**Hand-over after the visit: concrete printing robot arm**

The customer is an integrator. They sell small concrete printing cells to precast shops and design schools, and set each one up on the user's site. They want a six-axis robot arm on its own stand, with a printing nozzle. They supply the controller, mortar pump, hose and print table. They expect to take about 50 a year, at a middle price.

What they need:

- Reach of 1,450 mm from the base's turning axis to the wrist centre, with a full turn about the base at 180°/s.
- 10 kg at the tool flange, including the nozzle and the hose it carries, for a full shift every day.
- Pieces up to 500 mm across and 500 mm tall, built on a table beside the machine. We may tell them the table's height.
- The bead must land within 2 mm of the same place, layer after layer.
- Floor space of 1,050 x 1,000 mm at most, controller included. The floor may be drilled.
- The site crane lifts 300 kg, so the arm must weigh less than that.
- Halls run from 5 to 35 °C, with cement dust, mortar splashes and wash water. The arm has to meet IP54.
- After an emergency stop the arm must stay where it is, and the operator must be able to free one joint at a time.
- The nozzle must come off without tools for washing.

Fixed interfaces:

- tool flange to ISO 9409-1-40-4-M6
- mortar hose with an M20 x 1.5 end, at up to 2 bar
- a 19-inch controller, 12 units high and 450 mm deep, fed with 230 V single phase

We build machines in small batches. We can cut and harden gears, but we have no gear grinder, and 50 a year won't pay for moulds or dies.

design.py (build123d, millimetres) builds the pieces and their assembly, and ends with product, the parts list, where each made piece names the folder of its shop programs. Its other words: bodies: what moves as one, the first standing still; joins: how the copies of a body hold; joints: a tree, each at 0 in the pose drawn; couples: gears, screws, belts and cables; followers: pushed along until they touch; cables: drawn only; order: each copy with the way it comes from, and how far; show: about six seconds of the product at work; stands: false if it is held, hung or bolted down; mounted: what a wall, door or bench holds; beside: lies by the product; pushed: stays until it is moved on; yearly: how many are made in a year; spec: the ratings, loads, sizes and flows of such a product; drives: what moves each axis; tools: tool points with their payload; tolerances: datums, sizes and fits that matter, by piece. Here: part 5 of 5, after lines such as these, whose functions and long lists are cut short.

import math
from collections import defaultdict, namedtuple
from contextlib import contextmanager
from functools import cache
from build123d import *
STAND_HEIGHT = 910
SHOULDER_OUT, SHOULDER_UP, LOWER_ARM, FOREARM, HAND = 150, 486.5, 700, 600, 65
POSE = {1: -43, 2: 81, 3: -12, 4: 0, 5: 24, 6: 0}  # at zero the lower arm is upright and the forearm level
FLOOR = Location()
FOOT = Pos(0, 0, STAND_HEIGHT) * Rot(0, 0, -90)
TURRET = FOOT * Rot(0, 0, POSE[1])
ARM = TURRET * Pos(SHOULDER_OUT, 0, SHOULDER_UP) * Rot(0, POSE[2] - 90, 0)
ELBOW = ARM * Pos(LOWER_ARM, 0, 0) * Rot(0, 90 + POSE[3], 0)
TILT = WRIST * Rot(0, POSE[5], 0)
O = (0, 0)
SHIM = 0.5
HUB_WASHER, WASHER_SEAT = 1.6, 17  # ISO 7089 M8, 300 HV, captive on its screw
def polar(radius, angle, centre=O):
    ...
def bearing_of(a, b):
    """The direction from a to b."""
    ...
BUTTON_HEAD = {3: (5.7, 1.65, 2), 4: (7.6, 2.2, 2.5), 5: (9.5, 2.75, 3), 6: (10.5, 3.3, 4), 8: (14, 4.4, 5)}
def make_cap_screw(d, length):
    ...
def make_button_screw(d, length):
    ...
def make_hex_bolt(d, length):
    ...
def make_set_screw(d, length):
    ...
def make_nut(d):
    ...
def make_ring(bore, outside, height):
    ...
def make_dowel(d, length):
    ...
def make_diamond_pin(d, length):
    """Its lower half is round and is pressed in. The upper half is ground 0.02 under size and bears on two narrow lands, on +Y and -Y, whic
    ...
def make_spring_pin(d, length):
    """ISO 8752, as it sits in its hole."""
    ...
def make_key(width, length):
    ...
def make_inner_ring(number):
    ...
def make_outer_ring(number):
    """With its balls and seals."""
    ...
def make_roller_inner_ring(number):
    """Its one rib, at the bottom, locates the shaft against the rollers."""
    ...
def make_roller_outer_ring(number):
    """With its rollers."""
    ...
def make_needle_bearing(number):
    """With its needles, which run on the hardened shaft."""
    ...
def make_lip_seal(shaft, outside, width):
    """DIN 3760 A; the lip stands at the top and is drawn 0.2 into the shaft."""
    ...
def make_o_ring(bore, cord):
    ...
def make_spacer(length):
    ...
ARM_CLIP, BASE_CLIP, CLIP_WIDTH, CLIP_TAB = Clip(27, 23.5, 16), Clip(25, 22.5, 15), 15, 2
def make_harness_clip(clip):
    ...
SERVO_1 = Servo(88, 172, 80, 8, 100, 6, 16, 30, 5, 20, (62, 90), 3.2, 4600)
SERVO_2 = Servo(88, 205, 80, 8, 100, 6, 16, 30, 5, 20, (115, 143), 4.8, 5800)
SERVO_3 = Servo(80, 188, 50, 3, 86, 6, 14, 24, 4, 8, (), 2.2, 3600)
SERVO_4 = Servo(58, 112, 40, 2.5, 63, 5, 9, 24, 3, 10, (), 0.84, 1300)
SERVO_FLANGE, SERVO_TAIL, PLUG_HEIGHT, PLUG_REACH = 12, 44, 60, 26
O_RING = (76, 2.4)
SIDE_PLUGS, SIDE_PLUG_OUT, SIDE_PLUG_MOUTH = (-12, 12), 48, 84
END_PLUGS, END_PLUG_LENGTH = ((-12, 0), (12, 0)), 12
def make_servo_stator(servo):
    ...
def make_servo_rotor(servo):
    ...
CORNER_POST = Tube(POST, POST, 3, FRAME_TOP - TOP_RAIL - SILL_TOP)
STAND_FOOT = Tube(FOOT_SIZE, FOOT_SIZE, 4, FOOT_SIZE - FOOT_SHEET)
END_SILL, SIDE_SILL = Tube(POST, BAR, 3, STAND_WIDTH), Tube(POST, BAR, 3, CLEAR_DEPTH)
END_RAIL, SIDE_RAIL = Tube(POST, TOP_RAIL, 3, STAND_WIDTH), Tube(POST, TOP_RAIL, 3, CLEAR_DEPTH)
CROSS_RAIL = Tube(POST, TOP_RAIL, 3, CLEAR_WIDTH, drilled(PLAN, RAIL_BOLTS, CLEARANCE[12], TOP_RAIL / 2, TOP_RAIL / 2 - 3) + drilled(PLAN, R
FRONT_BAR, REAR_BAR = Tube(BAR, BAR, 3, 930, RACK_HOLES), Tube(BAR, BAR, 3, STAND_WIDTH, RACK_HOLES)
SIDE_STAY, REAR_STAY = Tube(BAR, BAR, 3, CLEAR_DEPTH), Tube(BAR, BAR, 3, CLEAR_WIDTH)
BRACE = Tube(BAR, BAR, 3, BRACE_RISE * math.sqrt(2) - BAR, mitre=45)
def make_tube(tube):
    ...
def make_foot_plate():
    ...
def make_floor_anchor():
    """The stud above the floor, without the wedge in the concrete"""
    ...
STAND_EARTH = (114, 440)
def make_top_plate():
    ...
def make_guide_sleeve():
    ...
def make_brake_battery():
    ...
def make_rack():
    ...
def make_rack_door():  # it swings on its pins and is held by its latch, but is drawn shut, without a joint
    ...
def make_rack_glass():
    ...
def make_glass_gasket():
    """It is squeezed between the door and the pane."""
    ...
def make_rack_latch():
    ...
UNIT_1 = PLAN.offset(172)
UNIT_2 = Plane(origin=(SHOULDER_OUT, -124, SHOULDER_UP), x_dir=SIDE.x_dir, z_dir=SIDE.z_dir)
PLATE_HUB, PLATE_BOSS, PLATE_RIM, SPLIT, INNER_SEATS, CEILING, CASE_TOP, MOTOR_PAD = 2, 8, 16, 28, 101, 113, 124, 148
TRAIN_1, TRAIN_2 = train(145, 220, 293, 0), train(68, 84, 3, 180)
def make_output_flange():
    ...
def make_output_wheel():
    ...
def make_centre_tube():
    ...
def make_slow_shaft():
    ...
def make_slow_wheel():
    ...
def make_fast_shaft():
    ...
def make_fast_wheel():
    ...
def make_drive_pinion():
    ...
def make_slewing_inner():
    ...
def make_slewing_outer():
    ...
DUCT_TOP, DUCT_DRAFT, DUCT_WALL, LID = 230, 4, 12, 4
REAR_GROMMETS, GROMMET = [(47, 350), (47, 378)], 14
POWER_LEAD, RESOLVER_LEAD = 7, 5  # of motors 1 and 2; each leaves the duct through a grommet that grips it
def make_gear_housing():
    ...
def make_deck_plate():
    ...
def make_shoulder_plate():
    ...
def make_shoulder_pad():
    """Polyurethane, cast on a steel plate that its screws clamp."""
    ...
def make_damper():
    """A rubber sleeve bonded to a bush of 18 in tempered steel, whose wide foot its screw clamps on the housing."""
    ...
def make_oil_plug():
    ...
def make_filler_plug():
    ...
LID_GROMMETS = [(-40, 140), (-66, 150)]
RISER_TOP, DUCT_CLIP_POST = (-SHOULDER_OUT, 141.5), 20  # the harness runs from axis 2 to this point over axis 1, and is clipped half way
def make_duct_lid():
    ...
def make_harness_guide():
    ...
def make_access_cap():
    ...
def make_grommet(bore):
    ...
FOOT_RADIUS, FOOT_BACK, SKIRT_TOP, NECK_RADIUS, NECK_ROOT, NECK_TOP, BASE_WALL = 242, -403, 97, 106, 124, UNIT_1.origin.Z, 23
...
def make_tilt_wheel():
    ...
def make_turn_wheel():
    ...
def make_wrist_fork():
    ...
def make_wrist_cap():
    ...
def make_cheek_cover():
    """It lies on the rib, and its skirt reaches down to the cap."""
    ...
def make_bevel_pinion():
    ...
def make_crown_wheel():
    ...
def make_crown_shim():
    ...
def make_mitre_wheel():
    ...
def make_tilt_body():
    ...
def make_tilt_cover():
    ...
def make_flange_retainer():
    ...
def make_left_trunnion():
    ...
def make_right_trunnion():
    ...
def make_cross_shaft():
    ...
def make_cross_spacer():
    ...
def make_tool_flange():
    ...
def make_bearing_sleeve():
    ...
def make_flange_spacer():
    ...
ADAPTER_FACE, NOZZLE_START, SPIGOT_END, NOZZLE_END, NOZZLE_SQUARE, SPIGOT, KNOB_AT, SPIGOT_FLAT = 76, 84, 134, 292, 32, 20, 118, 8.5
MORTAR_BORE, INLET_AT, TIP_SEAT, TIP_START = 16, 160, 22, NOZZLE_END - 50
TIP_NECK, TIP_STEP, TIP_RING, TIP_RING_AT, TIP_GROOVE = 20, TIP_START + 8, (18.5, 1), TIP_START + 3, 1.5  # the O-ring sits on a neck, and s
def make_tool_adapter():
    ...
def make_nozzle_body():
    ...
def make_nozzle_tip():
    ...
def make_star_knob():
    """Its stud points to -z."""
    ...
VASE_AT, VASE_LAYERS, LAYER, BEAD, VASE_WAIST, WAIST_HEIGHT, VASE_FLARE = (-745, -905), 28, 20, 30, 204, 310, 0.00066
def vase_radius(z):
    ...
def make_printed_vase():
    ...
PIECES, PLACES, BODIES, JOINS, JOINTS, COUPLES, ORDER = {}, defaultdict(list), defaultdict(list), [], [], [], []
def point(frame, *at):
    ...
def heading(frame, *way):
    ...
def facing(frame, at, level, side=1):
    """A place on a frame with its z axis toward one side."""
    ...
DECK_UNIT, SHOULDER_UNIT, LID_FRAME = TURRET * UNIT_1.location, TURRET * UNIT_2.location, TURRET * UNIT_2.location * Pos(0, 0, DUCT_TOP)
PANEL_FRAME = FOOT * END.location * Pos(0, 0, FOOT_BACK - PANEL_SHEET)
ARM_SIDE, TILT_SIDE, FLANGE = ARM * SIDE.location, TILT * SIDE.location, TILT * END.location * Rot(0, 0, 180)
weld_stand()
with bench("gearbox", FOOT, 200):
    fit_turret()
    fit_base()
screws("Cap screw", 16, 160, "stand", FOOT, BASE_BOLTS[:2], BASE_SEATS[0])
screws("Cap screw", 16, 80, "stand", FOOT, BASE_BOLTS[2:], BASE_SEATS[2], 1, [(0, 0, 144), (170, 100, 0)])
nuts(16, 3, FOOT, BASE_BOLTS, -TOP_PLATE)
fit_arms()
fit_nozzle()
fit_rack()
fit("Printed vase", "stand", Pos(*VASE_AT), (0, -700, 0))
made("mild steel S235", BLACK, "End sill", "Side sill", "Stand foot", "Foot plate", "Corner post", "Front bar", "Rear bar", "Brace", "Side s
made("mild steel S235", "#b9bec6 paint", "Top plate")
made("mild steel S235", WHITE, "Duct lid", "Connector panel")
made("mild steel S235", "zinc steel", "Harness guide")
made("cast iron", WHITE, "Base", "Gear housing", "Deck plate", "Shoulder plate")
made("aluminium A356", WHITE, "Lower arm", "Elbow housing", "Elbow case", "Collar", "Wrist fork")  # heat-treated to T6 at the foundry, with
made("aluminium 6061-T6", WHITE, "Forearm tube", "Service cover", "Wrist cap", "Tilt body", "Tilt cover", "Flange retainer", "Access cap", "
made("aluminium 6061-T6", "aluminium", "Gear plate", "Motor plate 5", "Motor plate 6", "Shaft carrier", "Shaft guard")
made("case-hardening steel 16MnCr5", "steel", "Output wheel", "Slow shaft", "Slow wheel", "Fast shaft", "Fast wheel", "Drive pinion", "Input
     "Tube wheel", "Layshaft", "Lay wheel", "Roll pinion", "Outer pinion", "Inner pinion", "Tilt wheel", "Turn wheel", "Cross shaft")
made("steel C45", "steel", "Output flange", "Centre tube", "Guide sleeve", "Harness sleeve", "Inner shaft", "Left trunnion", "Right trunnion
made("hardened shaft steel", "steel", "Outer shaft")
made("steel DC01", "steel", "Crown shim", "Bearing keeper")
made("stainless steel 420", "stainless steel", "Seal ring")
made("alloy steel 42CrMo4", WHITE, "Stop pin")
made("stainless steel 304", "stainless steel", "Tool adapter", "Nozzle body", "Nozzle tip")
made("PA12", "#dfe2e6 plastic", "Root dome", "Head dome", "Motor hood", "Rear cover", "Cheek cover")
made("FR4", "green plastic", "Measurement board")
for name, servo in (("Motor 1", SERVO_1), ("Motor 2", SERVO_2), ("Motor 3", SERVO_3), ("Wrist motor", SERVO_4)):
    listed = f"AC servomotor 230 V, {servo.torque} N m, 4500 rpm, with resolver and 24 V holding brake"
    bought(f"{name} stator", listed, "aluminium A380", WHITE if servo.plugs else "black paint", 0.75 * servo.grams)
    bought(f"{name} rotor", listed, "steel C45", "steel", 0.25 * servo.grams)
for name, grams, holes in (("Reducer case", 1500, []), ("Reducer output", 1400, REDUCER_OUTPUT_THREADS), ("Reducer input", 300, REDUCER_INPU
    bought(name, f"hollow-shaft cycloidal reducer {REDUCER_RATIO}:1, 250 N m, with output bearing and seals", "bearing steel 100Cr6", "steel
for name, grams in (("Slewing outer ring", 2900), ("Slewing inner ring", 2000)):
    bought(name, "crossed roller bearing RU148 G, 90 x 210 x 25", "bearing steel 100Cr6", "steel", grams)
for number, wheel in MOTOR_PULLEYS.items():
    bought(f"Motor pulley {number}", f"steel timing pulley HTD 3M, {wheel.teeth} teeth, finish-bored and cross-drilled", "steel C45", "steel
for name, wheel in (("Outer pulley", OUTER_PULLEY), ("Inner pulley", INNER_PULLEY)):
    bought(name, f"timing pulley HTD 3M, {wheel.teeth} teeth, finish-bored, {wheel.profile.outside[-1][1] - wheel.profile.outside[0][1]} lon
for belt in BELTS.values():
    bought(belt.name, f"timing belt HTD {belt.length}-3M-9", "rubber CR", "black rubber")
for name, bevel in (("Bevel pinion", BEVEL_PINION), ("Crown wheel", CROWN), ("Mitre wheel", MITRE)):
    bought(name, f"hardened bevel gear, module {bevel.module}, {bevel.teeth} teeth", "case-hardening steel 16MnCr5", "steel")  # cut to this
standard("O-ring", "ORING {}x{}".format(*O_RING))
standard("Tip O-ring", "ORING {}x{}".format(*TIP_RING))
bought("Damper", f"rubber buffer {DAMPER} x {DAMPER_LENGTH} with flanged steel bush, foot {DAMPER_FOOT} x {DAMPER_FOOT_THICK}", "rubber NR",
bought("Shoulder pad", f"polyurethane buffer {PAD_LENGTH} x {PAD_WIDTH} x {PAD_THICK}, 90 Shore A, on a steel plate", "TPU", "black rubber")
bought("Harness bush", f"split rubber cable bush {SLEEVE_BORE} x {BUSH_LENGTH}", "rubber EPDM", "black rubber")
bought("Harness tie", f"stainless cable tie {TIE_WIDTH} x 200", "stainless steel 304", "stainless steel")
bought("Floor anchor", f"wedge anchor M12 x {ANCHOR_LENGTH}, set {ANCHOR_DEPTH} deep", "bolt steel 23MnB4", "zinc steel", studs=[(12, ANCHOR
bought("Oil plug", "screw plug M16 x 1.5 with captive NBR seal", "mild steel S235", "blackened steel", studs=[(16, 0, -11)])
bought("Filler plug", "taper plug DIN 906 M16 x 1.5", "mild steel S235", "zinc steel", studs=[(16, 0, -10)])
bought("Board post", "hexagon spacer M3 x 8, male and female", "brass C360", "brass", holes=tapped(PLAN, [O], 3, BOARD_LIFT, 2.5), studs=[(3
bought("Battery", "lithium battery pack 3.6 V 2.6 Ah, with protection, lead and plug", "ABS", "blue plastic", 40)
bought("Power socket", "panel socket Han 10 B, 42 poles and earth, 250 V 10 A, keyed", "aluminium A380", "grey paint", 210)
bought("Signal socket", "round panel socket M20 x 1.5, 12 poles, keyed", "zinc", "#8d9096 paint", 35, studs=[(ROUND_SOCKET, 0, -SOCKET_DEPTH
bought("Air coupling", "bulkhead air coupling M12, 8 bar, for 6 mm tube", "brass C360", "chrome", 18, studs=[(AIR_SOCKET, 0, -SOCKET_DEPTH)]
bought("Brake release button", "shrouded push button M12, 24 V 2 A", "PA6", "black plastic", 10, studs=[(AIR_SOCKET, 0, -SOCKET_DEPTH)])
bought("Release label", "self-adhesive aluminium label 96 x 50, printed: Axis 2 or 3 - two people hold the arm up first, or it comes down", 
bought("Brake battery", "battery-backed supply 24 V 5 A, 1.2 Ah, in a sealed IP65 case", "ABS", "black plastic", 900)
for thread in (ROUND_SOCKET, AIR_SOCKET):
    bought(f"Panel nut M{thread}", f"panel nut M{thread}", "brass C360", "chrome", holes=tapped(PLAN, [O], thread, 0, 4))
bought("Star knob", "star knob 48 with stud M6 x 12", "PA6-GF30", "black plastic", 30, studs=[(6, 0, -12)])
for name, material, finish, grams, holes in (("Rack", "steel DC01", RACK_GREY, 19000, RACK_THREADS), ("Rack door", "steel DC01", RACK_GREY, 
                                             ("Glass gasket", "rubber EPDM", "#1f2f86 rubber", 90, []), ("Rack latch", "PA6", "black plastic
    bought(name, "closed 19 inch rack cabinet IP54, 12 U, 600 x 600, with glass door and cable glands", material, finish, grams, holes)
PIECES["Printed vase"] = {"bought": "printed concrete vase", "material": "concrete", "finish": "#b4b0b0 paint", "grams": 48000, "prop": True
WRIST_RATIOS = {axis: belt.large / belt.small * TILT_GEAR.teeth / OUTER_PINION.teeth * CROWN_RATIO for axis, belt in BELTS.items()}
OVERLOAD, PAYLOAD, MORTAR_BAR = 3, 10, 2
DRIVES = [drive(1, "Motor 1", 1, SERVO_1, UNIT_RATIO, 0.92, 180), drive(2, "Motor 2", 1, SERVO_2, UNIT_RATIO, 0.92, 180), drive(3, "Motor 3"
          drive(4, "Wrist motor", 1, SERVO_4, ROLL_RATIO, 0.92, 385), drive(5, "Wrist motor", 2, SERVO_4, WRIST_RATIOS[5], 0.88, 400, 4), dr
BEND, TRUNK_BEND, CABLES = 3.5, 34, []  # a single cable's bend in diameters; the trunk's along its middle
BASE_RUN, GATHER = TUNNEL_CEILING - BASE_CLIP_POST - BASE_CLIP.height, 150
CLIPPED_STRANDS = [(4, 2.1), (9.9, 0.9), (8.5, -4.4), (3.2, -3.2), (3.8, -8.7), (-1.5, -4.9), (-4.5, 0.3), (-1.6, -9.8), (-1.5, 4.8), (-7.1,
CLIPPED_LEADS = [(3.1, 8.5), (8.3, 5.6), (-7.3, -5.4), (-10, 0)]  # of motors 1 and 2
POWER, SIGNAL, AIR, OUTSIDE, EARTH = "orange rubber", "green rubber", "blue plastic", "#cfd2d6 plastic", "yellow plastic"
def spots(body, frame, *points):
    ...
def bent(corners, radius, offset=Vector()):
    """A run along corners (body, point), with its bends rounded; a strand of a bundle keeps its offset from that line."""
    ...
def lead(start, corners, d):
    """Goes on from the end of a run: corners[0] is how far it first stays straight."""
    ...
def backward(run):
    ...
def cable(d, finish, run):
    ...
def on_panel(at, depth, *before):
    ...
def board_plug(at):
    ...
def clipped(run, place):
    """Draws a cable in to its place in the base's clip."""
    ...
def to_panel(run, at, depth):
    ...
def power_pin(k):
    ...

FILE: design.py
def lay_harness():
    elbow, turret = lambda *points: spots("upper arm", ELBOW, *points), lambda *points: spots("turret", TURRET, *points)
    middle, duct = ARM_CLIP_SEAT - ARM_CLIP.height, UNIT_2.origin.Y + DUCT_TOP - DUCT_CLIP_POST - ARM_CLIP.height
    tube_top, riser = UNIT_1.origin.Z + CASE_TOP - 4, SHOULDER_UP - RISER_TOP[1]
    base = spots("stand", FOOT, (0, 0, NECK_TOP - 40), (0, 0, BASE_RUN), (BASE_CLIP_AT[0] + GATHER, 0, BASE_RUN))
    trunk = (elbow((0, TONGUE_END, 0)) + spots("lower arm", ARM, (LOWER_ARM, middle, 0), (ARM_CLIP_AT[0], middle, ARM_CLIP.reach - ARM_CLIP_AT[1]), (0, middle, 0))
             + turret((SHOULDER_OUT, 10, SHOULDER_UP), (SHOULDER_OUT, duct, SHOULDER_UP), (0, duct, riser), (0, 0, riser), (0, 0, tube_top)) + base)
    (y5, z5), (y6, z6), (x3, v3) = WRIST_MOTORS[5], WRIST_MOTORS[6], MOTOR_3_AT
    rear_5, rear_6 = (MOTOR_SEATS[axis] + SERVO_4.length + END_PLUG_LENGTH for axis in (5, 6))
    front, mouth = GEAR_PLATE_SEAT - SERVO_4.length - END_PLUG_LENGTH, MOTOR_3_SEAT + SIDE_PLUG_MOUTH
    # each plug in the elbow, entered straight from some way before it
    motor_3 = lambda side, before: [(x3 + SIDE_PLUG_OUT - 1, y, -v3 + side) for y in (mouth - before, mouth)]
    motor_4 = lambda side, before: [(x, *polar(side, MOTOR_4_TURN, MOTOR_4_AT)) for x in (front - before, front)]
    motor_5 = lambda side, before: [(x, y5 + side, z5) for x in (rear_5 + before, rear_5)]
    motor_6 = lambda side, before: [(x, y6 + side, z6) for x in (rear_6 + before, rear_6)]
    user = lambda at, before: [(at[0], HOUSE_LEFT - SOCKET_DEPTH - y, -at[1]) for y in (before, 0)]
    # diameter, finish, place in the sleeve, straight length after it, way on round the shaft guard, end in the base
    strands = [(6, POWER, polar(10, 180), 13, [(-35, 2, -37), *motor_3(12, 13)], power_pin(2)), (5, SIGNAL, polar(10, 225), 10, [(-25, -3, -38), *motor_3(-12, 12)], board_plug(RESOLVER_PLUGS[2])),
               (6, POWER, polar(10, 270), 17, [(-27, -6, -55), *motor_4(-12, 13)], power_pin(3)), (5, SIGNAL, polar(3.2, 210), 11, [(-24, 7, -47), *motor_4(12, 13)], board_plug(RESOLVER_PLUGS[3])),
               (6, POWER, polar(10, 315), 14, [(30, -4, -36), (94, -6, -36), *motor_5(12, 78)], power_pin(4)),
               (5, SIGNAL, polar(3.2, 330), 14, [(36, -11, -18), (96, -16, -22), *motor_5(-12, 79)], board_plug(RESOLVER_PLUGS[4])),
               (6, POWER, polar(10, 45), 15, [(30, -6, 26), (94, -30, 17), *motor_6(-12, 103)], power_pin(5)),
               (5, SIGNAL, polar(10, 0), 16, [(36, -16, 6), (98, -27, 4), *motor_6(12, 94)], board_plug(RESOLVER_PLUGS[5])),
               (5, SIGNAL, polar(3.2, 90), 7, [(16, 10, 26), (-1, 49, 30), *user(USER_SOCKETS[1], 15)], ((USER_AT[0], USER_AT[1] + 4), SOCKET_DEPTH)),
               (6, AIR, polar(10, 90), 3, [(2, 19, 23), (-10, 58, 44), *user(AIR_COUPLING, 23)], (AIR_AT, SOCKET_DEPTH)),
               (5, SIGNAL, polar(10, 135), 4, [(-15, 15, 23), (-30, 57, 33), (-72, 53, 49), *user(USER_SOCKETS[0], 16)], ((USER_AT[0], USER_AT[1] - 4), SOCKET_DEPTH))]
    for (d, finish, (x, z), straight, onward, end), place in zip(strands, CLIPPED_STRANDS):
        run = to_panel(clipped(bent(trunk, TRUNK_BEND, Vector(heading(ELBOW, x, 0, z))), place), *end)
        cable(d, finish, lead(backward(run), [straight, *elbow(*onward)], d))
    rear_motor, side_motor = facing(DECK_UNIT, TRAIN_1.motor, MOTOR_PAD), facing(SHOULDER_UNIT, TRAIN_2.motor, MOTOR_PAD) * Rot(0, 0, TRAIN_2.motor_turn)
    for k, (d, end) in enumerate(((POWER_LEAD, power_pin(0)), (RESOLVER_LEAD, board_plug(RESOLVER_PLUGS[0])), (POWER_LEAD, power_pin(1)), (RESOLVER_LEAD, board_plug(RESOLVER_PLUGS[1])))):
        x, y = polar(19, (200, 170, 0, 335)[k])
        run = backward(to_panel(clipped(bent(turret((0, 0, tube_top)) + base, TRUNK_BEND + 12, Vector(heading(TURRET, x, y, 0))), CLIPPED_LEADS[k]), *end))
        if k < 2:
            (y, z), level = REAR_GROMMETS[k], SERVO_1.plugs[k]
            run = lead(run, [z - tube_top, *turret((-24, y, z), (-80, y, z))], d) + [("turret", spots("turret", rear_motor, (PLUG_REACH, PLUG_HEIGHT + 3, level))[0][1], Vector(heading(TURRET, -1, 0, 0)))]
        else:
            (u, v), level = LID_GROMMETS[k - 2], SERVO_2.plugs[k - 2]
            onward = spots("turret", SHOULDER_UNIT, (u, v, DUCT_TOP - 30), (u, v, MOTOR_PAD + level)) + spots("turret", side_motor, (PLUG_REACH + 30, PLUG_HEIGHT + 3, level), (PLUG_REACH, PLUG_HEIGHT + 3, level))
            run = lead(run, [SHOULDER_UP - v - tube_top, *onward], d)
        cable(d, OUTSIDE, run)
    for d, finish, (a, a_depth), (b, b_depth) in ((5, SIGNAL, (SIGNAL_AT, SOCKET_DEPTH), board_plug(LINK_PLUG)), (2.5, "red plastic", (BATTERY_AT, PANEL_SHEET + 20), board_plug(BATTERY_PLUG)),
                                                  (3, EARTH, (EARTH_AT, 12), power_pin(7))):
        loop = max(a_depth, b_depth) + BEND * d + 6
        cable(d, finish, bent(spots("stand", PANEL_FRAME, (*a, a_depth), (*a, loop), (*b, loop), (*b, b_depth)), BEND * d))
    for k, button in enumerate(RELEASE_BUTTONS[::-1]):
        pin, loop = (POWER_AT[0] - 10 + 4 * k, POWER_AT[1] - 30), POWER_DEPTH + 12 + 4 * k
        cable(2.5, POWER, bent(spots("stand", PANEL_FRAME, (*button, SOCKET_DEPTH), (*button, loop), (*pin, loop), (*pin, POWER_DEPTH)), BEND * 2.5))
    stud = on_panel(EARTH_AT, -BUTTON_HEAD[6][1])
    cable(4, EARTH, bent(stud + spots("stand", FLOOR, (*STAND_EARTH, stud[0][1].Z), (*STAND_EARTH, STAND_HEIGHT + BUTTON_HEAD[6][1])), BEND * 4))


lay_harness()


LAYER_START, LAYER_STEPS, NOZZLE_LEAN, LAYER_TOP = 90, 12, 25, (VASE_LAYERS + 1) * LAYER
CLEANING = {1: -15, 2: 45, 3: -20, 4: 30, 5: -95, 6: 90}


def printing(angle, lift=0):
    """The axes' moves that put the nozzle over the rim, at an angle round the vase. Axis 6 keeps the inlet facing one way, so that the hose doesn't wind up."""
    over = FOOT.inverse() * Pos(*VASE_AT, LAYER_TOP + lift) * Rot(0, 0, LAYER_START + angle) * Pos(vase_radius(LAYER_TOP), 0, 0) * Rot(0, -NOZZLE_LEAN, 0)
    tip, wrist = over.position, (over * Pos(0, 0, NOZZLE_END + 1)).position
    out, up = math.hypot(wrist.X, wrist.Y) - SHOULDER_OUT, wrist.Z - SHOULDER_UP
    span, corner = math.hypot(out, up), lambda a, b, c: math.degrees(math.acos((a * a + b * b - c * c) / (2 * a * b)))
    a1, a2, a3 = bearing_of(O, (wrist.X, wrist.Y)), 90 - bearing_of(O, (out, up)) - corner(LOWER_ARM, span, FOREARM), 90 - corner(LOWER_ARM, FOREARM, span)
    x, y, z = heading((Rot(0, 0, a1) * Rot(0, a2 + a3, 0)).inverse(), *(tip - wrist).normalized())
    a4, a5 = bearing_of(O, (-z, y)), math.degrees(math.acos(x))
    hand = FOOT * Rot(0, 0, a1) * Rot(0, a2 + a3, 0) * Rot(a4, 0, 0) * Rot(0, a5, 0)
    _, y, z = heading(hand.inverse(), *heading(TILT, 0, 1, 0))
    angles = (a1, a2, a3, a4, a5, bearing_of(O, (y, z)))
    return {f"axis {k}": round(value - POSE[k], 1) for k, value in enumerate(angles, 1)}


SHOW = ([{"move": printing(0, 40), "seconds": 0.8}, {"move": printing(0), "seconds": 0.3}]
        + [{"move": printing(30 * k), "seconds": 0.3, "steady": True} for k in range(1, LAYER_STEPS + 1)]
        + [{"move": printing(30 * LAYER_STEPS, 40), "seconds": 0.3}, {"move": {f"axis {k}": CLEANING[k] - POSE[k] for k in POSE}, "seconds": 1.2}, {"move": {f"axis {k}": 0 for k in POSE}, "seconds": 1.2}])


def copies(name):
    return [f"{name}-{k + 1}" for k in range(len(PLACES[name]))]


def placed(name, piece):
    return [place * piece for place in PLACES[name]]


if __name__ == "__main__":
    assembly = Compound(children=[
        *placed("End sill", make_tube(END_SILL)),  # End sill
        *placed("Side sill", make_tube(SIDE_SILL)),  # Side sill
        *placed("Stand foot", make_tube(STAND_FOOT)),  # Stand foot
        *placed("Foot plate", make_foot_plate()),  # Foot plate
        *placed("Corner post", make_tube(CORNER_POST)),  # Corner post
        *placed("Front bar", make_tube(FRONT_BAR)),  # Front bar
        *placed("Rear bar", make_tube(REAR_BAR)),  # Rear bar
        *placed("Brace", make_tube(BRACE)),  # Brace
        *placed("Side stay", make_tube(SIDE_STAY)),  # Side stay
        *placed("Rear stay", make_tube(REAR_STAY)),  # Rear stay
        *placed("End rail", make_tube(END_RAIL)),  # End rail
        *placed("Side rail", make_tube(SIDE_RAIL)),  # Side rail

        *placed("Cross rail", make_tube(CROSS_RAIL)),  # Cross rail
        *placed("Floor anchor", make_floor_anchor()),  # Floor anchor
        *placed("Washer M12", make_ring(13, 24, 2.5)),  # Washer M12
        *placed("Nut M12", make_nut(12)),  # Nut M12
        *placed("Top plate", make_top_plate()),  # Top plate
        *placed("Hex bolt M12x35", make_hex_bolt(12, 35)),  # Hex bolt M12x35
        *placed("Button screw M6x12", make_button_screw(6, 12)),  # Button screw M6x12
        *placed("Guide sleeve", make_guide_sleeve()),  # Guide sleeve
        *placed("Brake battery", make_brake_battery()),  # Brake battery
        *placed("Gear housing", make_gear_housing()),  # Gear housing
        *placed("Bearing NJ204 outer ring", make_roller_outer_ring("NJ204")),  # Bearing NJ204 outer ring
        *placed("Bearing NJ202 outer ring", make_roller_outer_ring("NJ202")),  # Bearing NJ202 outer ring
        *placed("Centre tube", make_centre_tube()),  # Centre tube
        *placed("Output wheel", make_output_wheel()),  # Output wheel
        *placed("Fast shaft", make_fast_shaft()),  # Fast shaft
        *placed("Key 5x14", make_key(5, 14)),  # Key 5x14
        *placed("Fast wheel", make_fast_wheel()),  # Fast wheel
        *placed("Bearing NJ202 inner ring", make_roller_inner_ring("NJ202")),  # Bearing NJ202 inner ring
        *placed("Slow shaft", make_slow_shaft()),  # Slow shaft
        *placed("Key 10x25", make_key(10, 25)),  # Key 10x25
        *placed("Slow wheel", make_slow_wheel()),  # Slow wheel
        *placed("Bearing NJ204 inner ring", make_roller_inner_ring("NJ204")),  # Bearing NJ204 inner ring
        *placed("Dowel 8x20", make_dowel(8, 20)),  # Dowel 8x20
        *placed("Diamond pin 8x20", make_diamond_pin(8, 20)),  # Diamond pin 8x20
        *placed("Deck plate", make_deck_plate()),  # Deck plate
        *placed("Lip seal 130x160x12", make_lip_seal(130, 160, 12)),  # Lip seal 130x160x12
        *placed("Bearing HK1212", make_needle_bearing("HK1212")),  # Bearing HK1212
        *placed("Slewing outer ring", make_slewing_outer()),  # Slewing outer ring
        *placed("Slewing inner ring", make_slewing_inner()),  # Slewing inner ring
        *placed("Cap screw M8x30", make_cap_screw(8, 30)),  # Cap screw M8x30
        *placed("Cap screw M8x25", make_cap_screw(8, 25)),  # Cap screw M8x25
        *placed("Output flange", make_output_flange()),  # Output flange
        *placed("Lip seal 60x75x8", make_lip_seal(60, 75, 8)),  # Lip seal 60x75x8
        *placed("Cap screw M8x50", make_cap_screw(8, 50)),  # Cap screw M8x50
        *placed("Dowel 10x24", make_dowel(10, 24)),  # Dowel 10x24
        *placed("Diamond pin 10x24", make_diamond_pin(10, 24)),  # Diamond pin 10x24
        *placed("Motor 1 stator", make_servo_stator(SERVO_1)),  # Motor 1 stator
        *placed("Motor 1 rotor", make_servo_rotor(SERVO_1)),  # Motor 1 rotor
        *placed("O-ring", make_o_ring(*O_RING)),  # O-ring
        *placed("Drive pinion", make_drive_pinion()),  # Drive pinion
        *placed("Spring pin 5x28", make_spring_pin(5, 28)),  # Spring pin 5x28
        *placed("Cap screw M6x25", make_cap_screw(6, 25)),  # Cap screw M6x25
        *placed("Shoulder plate", make_shoulder_plate()),  # Shoulder plate
        *placed("Motor 2 stator", make_servo_stator(SERVO_2)),  # Motor 2 stator
        *placed("Motor 2 rotor", make_servo_rotor(SERVO_2)),  # Motor 2 rotor
        *placed("Shoulder pad", make_shoulder_pad()),  # Shoulder pad
        *placed("Button screw M5x12", make_button_screw(5, 12)),  # Button screw M5x12
        *placed("Oil plug", make_oil_plug()),  # Oil plug
        *placed("Filler plug", make_filler_plug()),  # Filler plug
        *placed("Grommet", make_grommet(POWER_LEAD)),  # Grommet
        *placed("Small grommet", make_grommet(RESOLVER_LEAD)),  # Small grommet
        *placed("Duct lid", make_duct_lid()),  # Duct lid
        *placed("Spacer M6x20", make_spacer(20)),  # Spacer M6x20
        *placed("Spacer M6x70", make_spacer(70)),  # Spacer M6x70
        *placed("Harness clip 27", make_harness_clip(ARM_CLIP)),  # Harness clip 27
        *placed("Button screw M6x10", make_button_screw(6, 10)),  # Button screw M6x10
        *placed("Harness guide", make_harness_guide()),  # Harness guide
        *placed("Access cap", make_access_cap()),  # Access cap
        *placed("Base", make_base()),  # Base
        *placed("Stop pin", make_stop_pin()),  # Stop pin
        *placed("Dowel 10x40", make_dowel(10, 40)),  # Dowel 10x40
        *placed("Spacer M6x40", make_spacer(40)),  # Spacer M6x40
        *placed("Button screw M6x25", make_button_screw(6, 25)),  # Button screw M6x25
        *placed("Harness clip 25", make_harness_clip(BASE_CLIP)),  # Harness clip 25
        *placed("Connector panel", make_connector_panel()),  # Connector panel
        *placed("Power socket", make_power_socket()),  # Power socket
        *placed("Button screw M4x8", make_button_screw(4, 8)),  # Button screw M4x8
        *placed("Signal socket", make_round_socket(ROUND_SOCKET)),  # Signal socket
        *placed("Panel nut M20", make_panel_nut(20)),  # Panel nut M20
        *placed("Air coupling", make_round_socket(AIR_SOCKET)),  # Air coupling
        *placed("Panel nut M12", make_panel_nut(12)),  # Panel nut M12
        *placed("Brake release button", make_release_button()),  # Brake release button
        *placed("Release label", make_release_label()),  # Release label
        *placed("Washer M6", make_ring(6.4, 12, 1.6)),  # Washer M6
        *placed("Nut M6", make_nut(6)),  # Nut M6
        *placed("Battery", make_battery()),  # Battery
        *placed("Button screw M4x6", make_button_screw(4, 6)),  # Button screw M4x6
        *placed("Board post", make_board_post()),  # Board post
        *placed("Measurement board", make_measurement_board()),  # Measurement board
        *placed("Button screw M3x6", make_button_screw(3, 6)),  # Button screw M3x6
        *placed("Cap screw M8x80", make_cap_screw(8, 80)),  # Cap screw M8x80
        *placed("Cap screw M16x160", make_cap_screw(16, 160)),  # Cap screw M16x160
        *placed("Cap screw M16x80", make_cap_screw(16, 80)),  # Cap screw M16x80
        *placed("Washer M16", make_ring(17, 30, 3)),  # Washer M16
        *placed("Nut M16", make_nut(16)),  # Nut M16
        *placed("Lower arm", make_lower_arm()),  # Lower arm
        *placed("Washer M8", make_ring(8.4, 16, HUB_WASHER)),  # Washer M8
        *placed("Service cover", make_service_cover()),  # Service cover
        *placed("Button screw M4x12", make_button_screw(4, 12)),  # Button screw M4x12
        *placed("Elbow housing", make_elbow_housing()),  # Elbow housing
        *placed("Harness sleeve", make_harness_sleeve()),  # Harness sleeve
        *placed("Harness bush", make_harness_bush()),  # Harness bush
        *placed("Harness tie", make_harness_tie()),  # Harness tie
        *placed("Motor 3 stator", make_servo_stator(SERVO_3)),  # Motor 3 stator
        *placed("Motor 3 rotor", make_servo_rotor(SERVO_3)),  # Motor 3 rotor
        *placed("Elbow pinion", make_elbow_pinion()),  # Elbow pinion
        *placed("Spring pin 4x26", make_spring_pin(4, 26)),  # Spring pin 4x26
        *placed("Cap screw M6x20", make_cap_screw(6, 20)),  # Cap screw M6x20
        *placed("Bearing 6800 outer ring", make_outer_ring("6800")),  # Bearing 6800 outer ring
        *placed("Bearing 6800 inner ring", make_inner_ring("6800")),  # Bearing 6800 inner ring
        *placed("Idler wheel", make_idler_wheel()),  # Idler wheel
        *placed("Dowel 6x16", make_dowel(6, 16)),  # Dowel 6x16
        *placed("Diamond pin 6x16", make_diamond_pin(6, 16)),  # Diamond pin 6x16
        *placed("Elbow case", make_elbow_case()),  # Elbow case
        *placed("Set screw M8x8", make_set_screw(8, 8)),  # Set screw M8x8
        *placed("Cap screw M6x50", make_cap_screw(6, 50)),  # Cap screw M6x50
        *placed("Cap screw M6x30", make_cap_screw(6, 30)),  # Cap screw M6x30
        *placed("Reducer case", make_reducer_case()),  # Reducer case
        *placed("Reducer output", make_reducer_output()),  # Reducer output
        *placed("Reducer input", make_reducer_input()),  # Reducer input
        *placed("Input wheel", make_input_wheel()),  # Input wheel
        *placed("Lip seal 35x45x7", make_lip_seal(35, 45, 7)),  # Lip seal 35x45x7
        *placed("Damper", make_damper()),  # Damper
        *placed("Cap screw M12x45", make_cap_screw(12, 45)),  # Cap screw M12x45
        *placed("Gear plate", make_gear_plate()),  # Gear plate
        *placed("Bearing 608 outer ring", make_outer_ring("608")),  # Bearing 608 outer ring
        *placed("Bearing 608 inner ring", make_inner_ring("608")),  # Bearing 608 inner ring
        *placed("Lip seal 22x32x5", make_lip_seal(22, 32, 5)),  # Lip seal 22x32x5
        *placed("Wrist motor stator", make_servo_stator(SERVO_4)),  # Wrist motor stator
        *placed("Wrist motor rotor", make_servo_rotor(SERVO_4)),  # Wrist motor rotor
        *placed("Roll pinion", make_roll_pinion()),  # Roll pinion
        *placed("Spring pin 3x12", make_spring_pin(3, 12)),  # Spring pin 3x12
        *placed("Cap screw M5x20", make_cap_screw(5, 20)),  # Cap screw M5x20
        *placed("Layshaft", make_layshaft()),  # Layshaft
        *placed("Key 3x8", make_key(3, 8)),  # Key 3x8
        *placed("Lay wheel", make_lay_wheel()),  # Lay wheel
        *placed("Collar", make_collar()),  # Collar
        *placed("Bearing 628 outer ring", make_outer_ring("628")),  # Bearing 628 outer ring
        *placed("Bearing 628 inner ring", make_inner_ring("628")),  # Bearing 628 inner ring
        *placed("Bearing 6913 outer ring", make_outer_ring("6913")),  # Bearing 6913 outer ring
        *placed("Bearing 6913 inner ring", make_inner_ring("6913")),  # Bearing 6913 inner ring
        *placed("Lip seal 72x90x10", make_lip_seal(72, 90, 10)),  # Lip seal 72x90x10
        *placed("Forearm tube", make_forearm_tube()),  # Forearm tube
        *placed("Seal ring", make_seal_ring()),  # Seal ring
        *placed("Bearing 6912 outer ring", make_outer_ring("6912")),  # Bearing 6912 outer ring
        *placed("Bearing 6912 inner ring", make_inner_ring("6912")),  # Bearing 6912 inner ring
        *placed("Shim 60x75", make_ring(60.05, 75, SHIM)),  # Shim 60x75
        *placed("Tube wheel", make_tube_wheel()),  # Tube wheel
        *placed("Motor plate 5", make_motor_plate(5)),  # Motor plate 5
        *placed("Motor plate 6", make_motor_plate(6)),  # Motor plate 6
        *placed("Washer M5", make_ring(5.3, 10, PLATE_WASHER)),  # Washer M5
        *placed("Shaft guard", make_shaft_guard()),  # Shaft guard
        *placed("Motor pulley 5", make_pulley(MOTOR_PULLEYS[5])),  # Motor pulley 5
        *placed("Spring pin 3x20", make_spring_pin(3, 20)),  # Spring pin 3x20
        *placed("Motor pulley 6", make_pulley(MOTOR_PULLEYS[6])),  # Motor pulley 6
        *placed("Outer shaft", make_outer_shaft()),  # Outer shaft
        *placed("Shaft carrier", make_shaft_carrier()),  # Shaft carrier
        *placed("Bearing 6804 outer ring", make_outer_ring("6804")),  # Bearing 6804 outer ring
        *placed("Bearing 6804 inner ring", make_inner_ring("6804")),  # Bearing 6804 inner ring
        *placed("Bearing keeper", make_bearing_keeper()),  # Bearing keeper
        *placed("Outer pinion", make_outer_pinion()),  # Outer pinion
        *placed("Set screw M4x4", make_set_screw(4, 4)),  # Set screw M4x4
        *placed("Outer pulley", make_pulley(OUTER_PULLEY)),  # Outer pulley
        *placed("Inner shaft", make_inner_shaft()),  # Inner shaft
        *placed("Inner pinion", make_inner_pinion()),  # Inner pinion
        *placed("Inner pulley", make_pulley(INNER_PULLEY)),  # Inner pulley
        *placed("Washer 4x12", make_ring(4.3, 12, 1)),  # Washer 4x12
        *placed("Cap screw M4x10", make_cap_screw(4, 10)),  # Cap screw M4x10
        *placed("Belt", make_belt(BELTS[5])),  # Belt
        *placed("Short belt", make_belt(BELTS[6])),  # Short belt
        *placed("Wrist fork", make_wrist_fork()),  # Wrist fork
        *placed("Bevel pinion", make_bevel_pinion()),  # Bevel pinion
        *placed("Bearing NK1016", make_needle_bearing("NK1016")),  # Bearing NK1016
        *placed("Key 2x16", make_key(2, 16)),  # Key 2x16
        *placed("Tilt wheel", make_tilt_wheel()),  # Tilt wheel
        *placed("Turn wheel", make_turn_wheel()),  # Turn wheel
        *placed("Tilt body", make_tilt_body()),  # Tilt body
        *placed("Mitre wheel", make_mitre_wheel()),  # Mitre wheel
        *placed("Lip seal 35x42x4", make_lip_seal(35, 42, 4)),  # Lip seal 35x42x4
        *placed("Bearing 6807 outer ring", make_outer_ring("6807")),  # Bearing 6807 outer ring
        *placed("Bearing 6807 inner ring", make_inner_ring("6807")),  # Bearing 6807 inner ring
        *placed("Shim 35x39", make_ring(35.05, 39, SHIM)),  # Shim 35x39
        *placed("Right trunnion", make_right_trunnion()),  # Right trunnion
        *placed("Bearing HK1412", make_needle_bearing("HK1412")),  # Bearing HK1412
        *placed("Cap screw M4x20", make_cap_screw(4, 20)),  # Cap screw M4x20
        *placed("Left trunnion", make_left_trunnion()),  # Left trunnion
        *placed("Cross shaft", make_cross_shaft()),  # Cross shaft
        *placed("Cross spacer", make_cross_spacer()),  # Cross spacer
        *placed("Shim 8x14", make_ring(8.05, 14, SHIM)),  # Shim 8x14
        *placed("Bearing 698 outer ring", make_outer_ring("698")),  # Bearing 698 outer ring
        *placed("Bearing 698 inner ring", make_inner_ring("698")),  # Bearing 698 inner ring
        *placed("Crown shim", make_crown_shim()),  # Crown shim
        *placed("Crown wheel", make_crown_wheel()),  # Crown wheel
        *placed("Cap screw M4x8", make_cap_screw(4, 8)),  # Cap screw M4x8
        *placed("Cap screw M4x35", make_cap_screw(4, 35)),  # Cap screw M4x35
        *placed("Wrist cap", make_wrist_cap()),  # Wrist cap
        *placed("Cheek cover", make_cheek_cover()),  # Cheek cover
        *placed("Cap screw M3x10", make_cap_screw(3, 10)),  # Cap screw M3x10
        *placed("Tool flange", make_tool_flange()),  # Tool flange
        *placed("Flange retainer", make_flange_retainer()),  # Flange retainer
        *placed("Lip seal 25x35x4", make_lip_seal(25, 35, 4)),  # Lip seal 25x35x4
        *placed("Bearing 6004 outer ring", make_outer_ring("6004")),  # Bearing 6004 outer ring
        *placed("Bearing 6004 inner ring", make_inner_ring("6004")),  # Bearing 6004 inner ring
        *placed("Flange spacer", make_flange_spacer()),  # Flange spacer
        *placed("Shim 30x42", make_ring(30.05, 41.95, SHIM)),  # Shim 30x42
        *placed("Bearing sleeve", make_bearing_sleeve()),  # Bearing sleeve
        *placed("Shim 20x28", make_ring(20.05, 28, SHIM)),  # Shim 20x28
        *placed("Washer 5x15", make_ring(5.3, 15, 1.2)),  # Washer 5x15
        *placed("Button screw M5x10", make_button_screw(5, 10)),  # Button screw M5x10
        *placed("Tilt cover", make_tilt_cover()),  # Tilt cover
        *placed("Button screw M4x10", make_button_screw(4, 10)),  # Button screw M4x10
        *placed("Cap screw M6x40", make_cap_screw(6, 40)),  # Cap screw M6x40
        *placed("Rear cover", make_rear_cover()),  # Rear cover
        *placed("Hatch cover", make_hatch_cover()),  # Hatch cover
        *placed("Motor hood", make_motor_hood()),  # Motor hood
        *placed("Button screw M5x8", make_button_screw(5, 8)),  # Button screw M5x8
        *placed("Root dome", make_root_dome()),  # Root dome
        *placed("Head dome", make_head_dome()),  # Head dome
        *placed("Tool adapter", make_tool_adapter()),  # Tool adapter
        *placed("Cap screw M6x18", make_cap_screw(6, 18)),  # Cap screw M6x18
        *placed("Nozzle body", make_nozzle_body()),  # Nozzle body
        *placed("Nozzle tip", make_nozzle_tip()),  # Nozzle tip
        *placed("Tip O-ring", make_o_ring(*TIP_RING)),  # Tip O-ring
        *placed("Set screw M5x5", make_set_screw(5, 5)),  # Set screw M5x5
        *placed("Star knob", make_star_knob()),  # Star knob
        *placed("Rack", make_rack()),  # Rack
        *placed("Rack door", make_rack_door()),  # Rack door
        *placed("Rack glass", make_rack_glass()),  # Rack glass
        *placed("Glass gasket", make_glass_gasket()),  # Glass gasket
        *placed("Rack latch", make_rack_latch()),  # Rack latch
        *placed("Cap screw M8x16", make_cap_screw(8, 16)),  # Cap screw M8x16
        *placed("Printed vase", make_printed_vase()),  # Printed vase
    ])

product = {
    "name": "Concrete printing robot arm on its stand",
    "yearly": 50,
    "pieces": PIECES,
    "bodies": dict(BODIES),
    "joins": JOINS,
    "joints": JOINTS,
    "couples": COUPLES,
    "followers": [{"joint": "stop pin", "between": ["Stop pin-1", "Deck plate-1"], "pushed": True}],
    "drives": DRIVES,
    "tools": [{"on": "Tool flange-1", "at": point(FLANGE, 0, 0, HAND), "payload_kg": PAYLOAD}],
    "cables": CABLES,
    "order": ORDER,
    "tolerances": {"together": [["Output wheel", "Output flange"]]},
    "show": SHOW,
    "beside": ["Printed vase-1"],
    "stands": False,
    "mounted": copies("Foot plate") + copies("Floor anchor"),
    "spec": {
        "grams": 250000 + 175000,
        "mates": [["Tool flange-1", "PCD 40"], ["Nozzle body-1", "M20x1.5"]],
        "loads": [{"on": "Tool flange-1", "newtons": round(9.81 * PAYLOAD), "way": [0, 0, -1], "at": point(FLANGE, 0, 0, HAND)}, {"in": "Nozzle body-1", "bar": MORTAR_BAR}],
        "flows": [{"of": "mortar", "bar": MORTAR_BAR, "in": point(FLANGE, NOZZLE_SQUARE / 2 - 2, 0, INLET_AT), "out": point(FLANGE, 0, 0, NOZZLE_END - 1), "bore": MORTAR_BORE - 1}],
    },
}
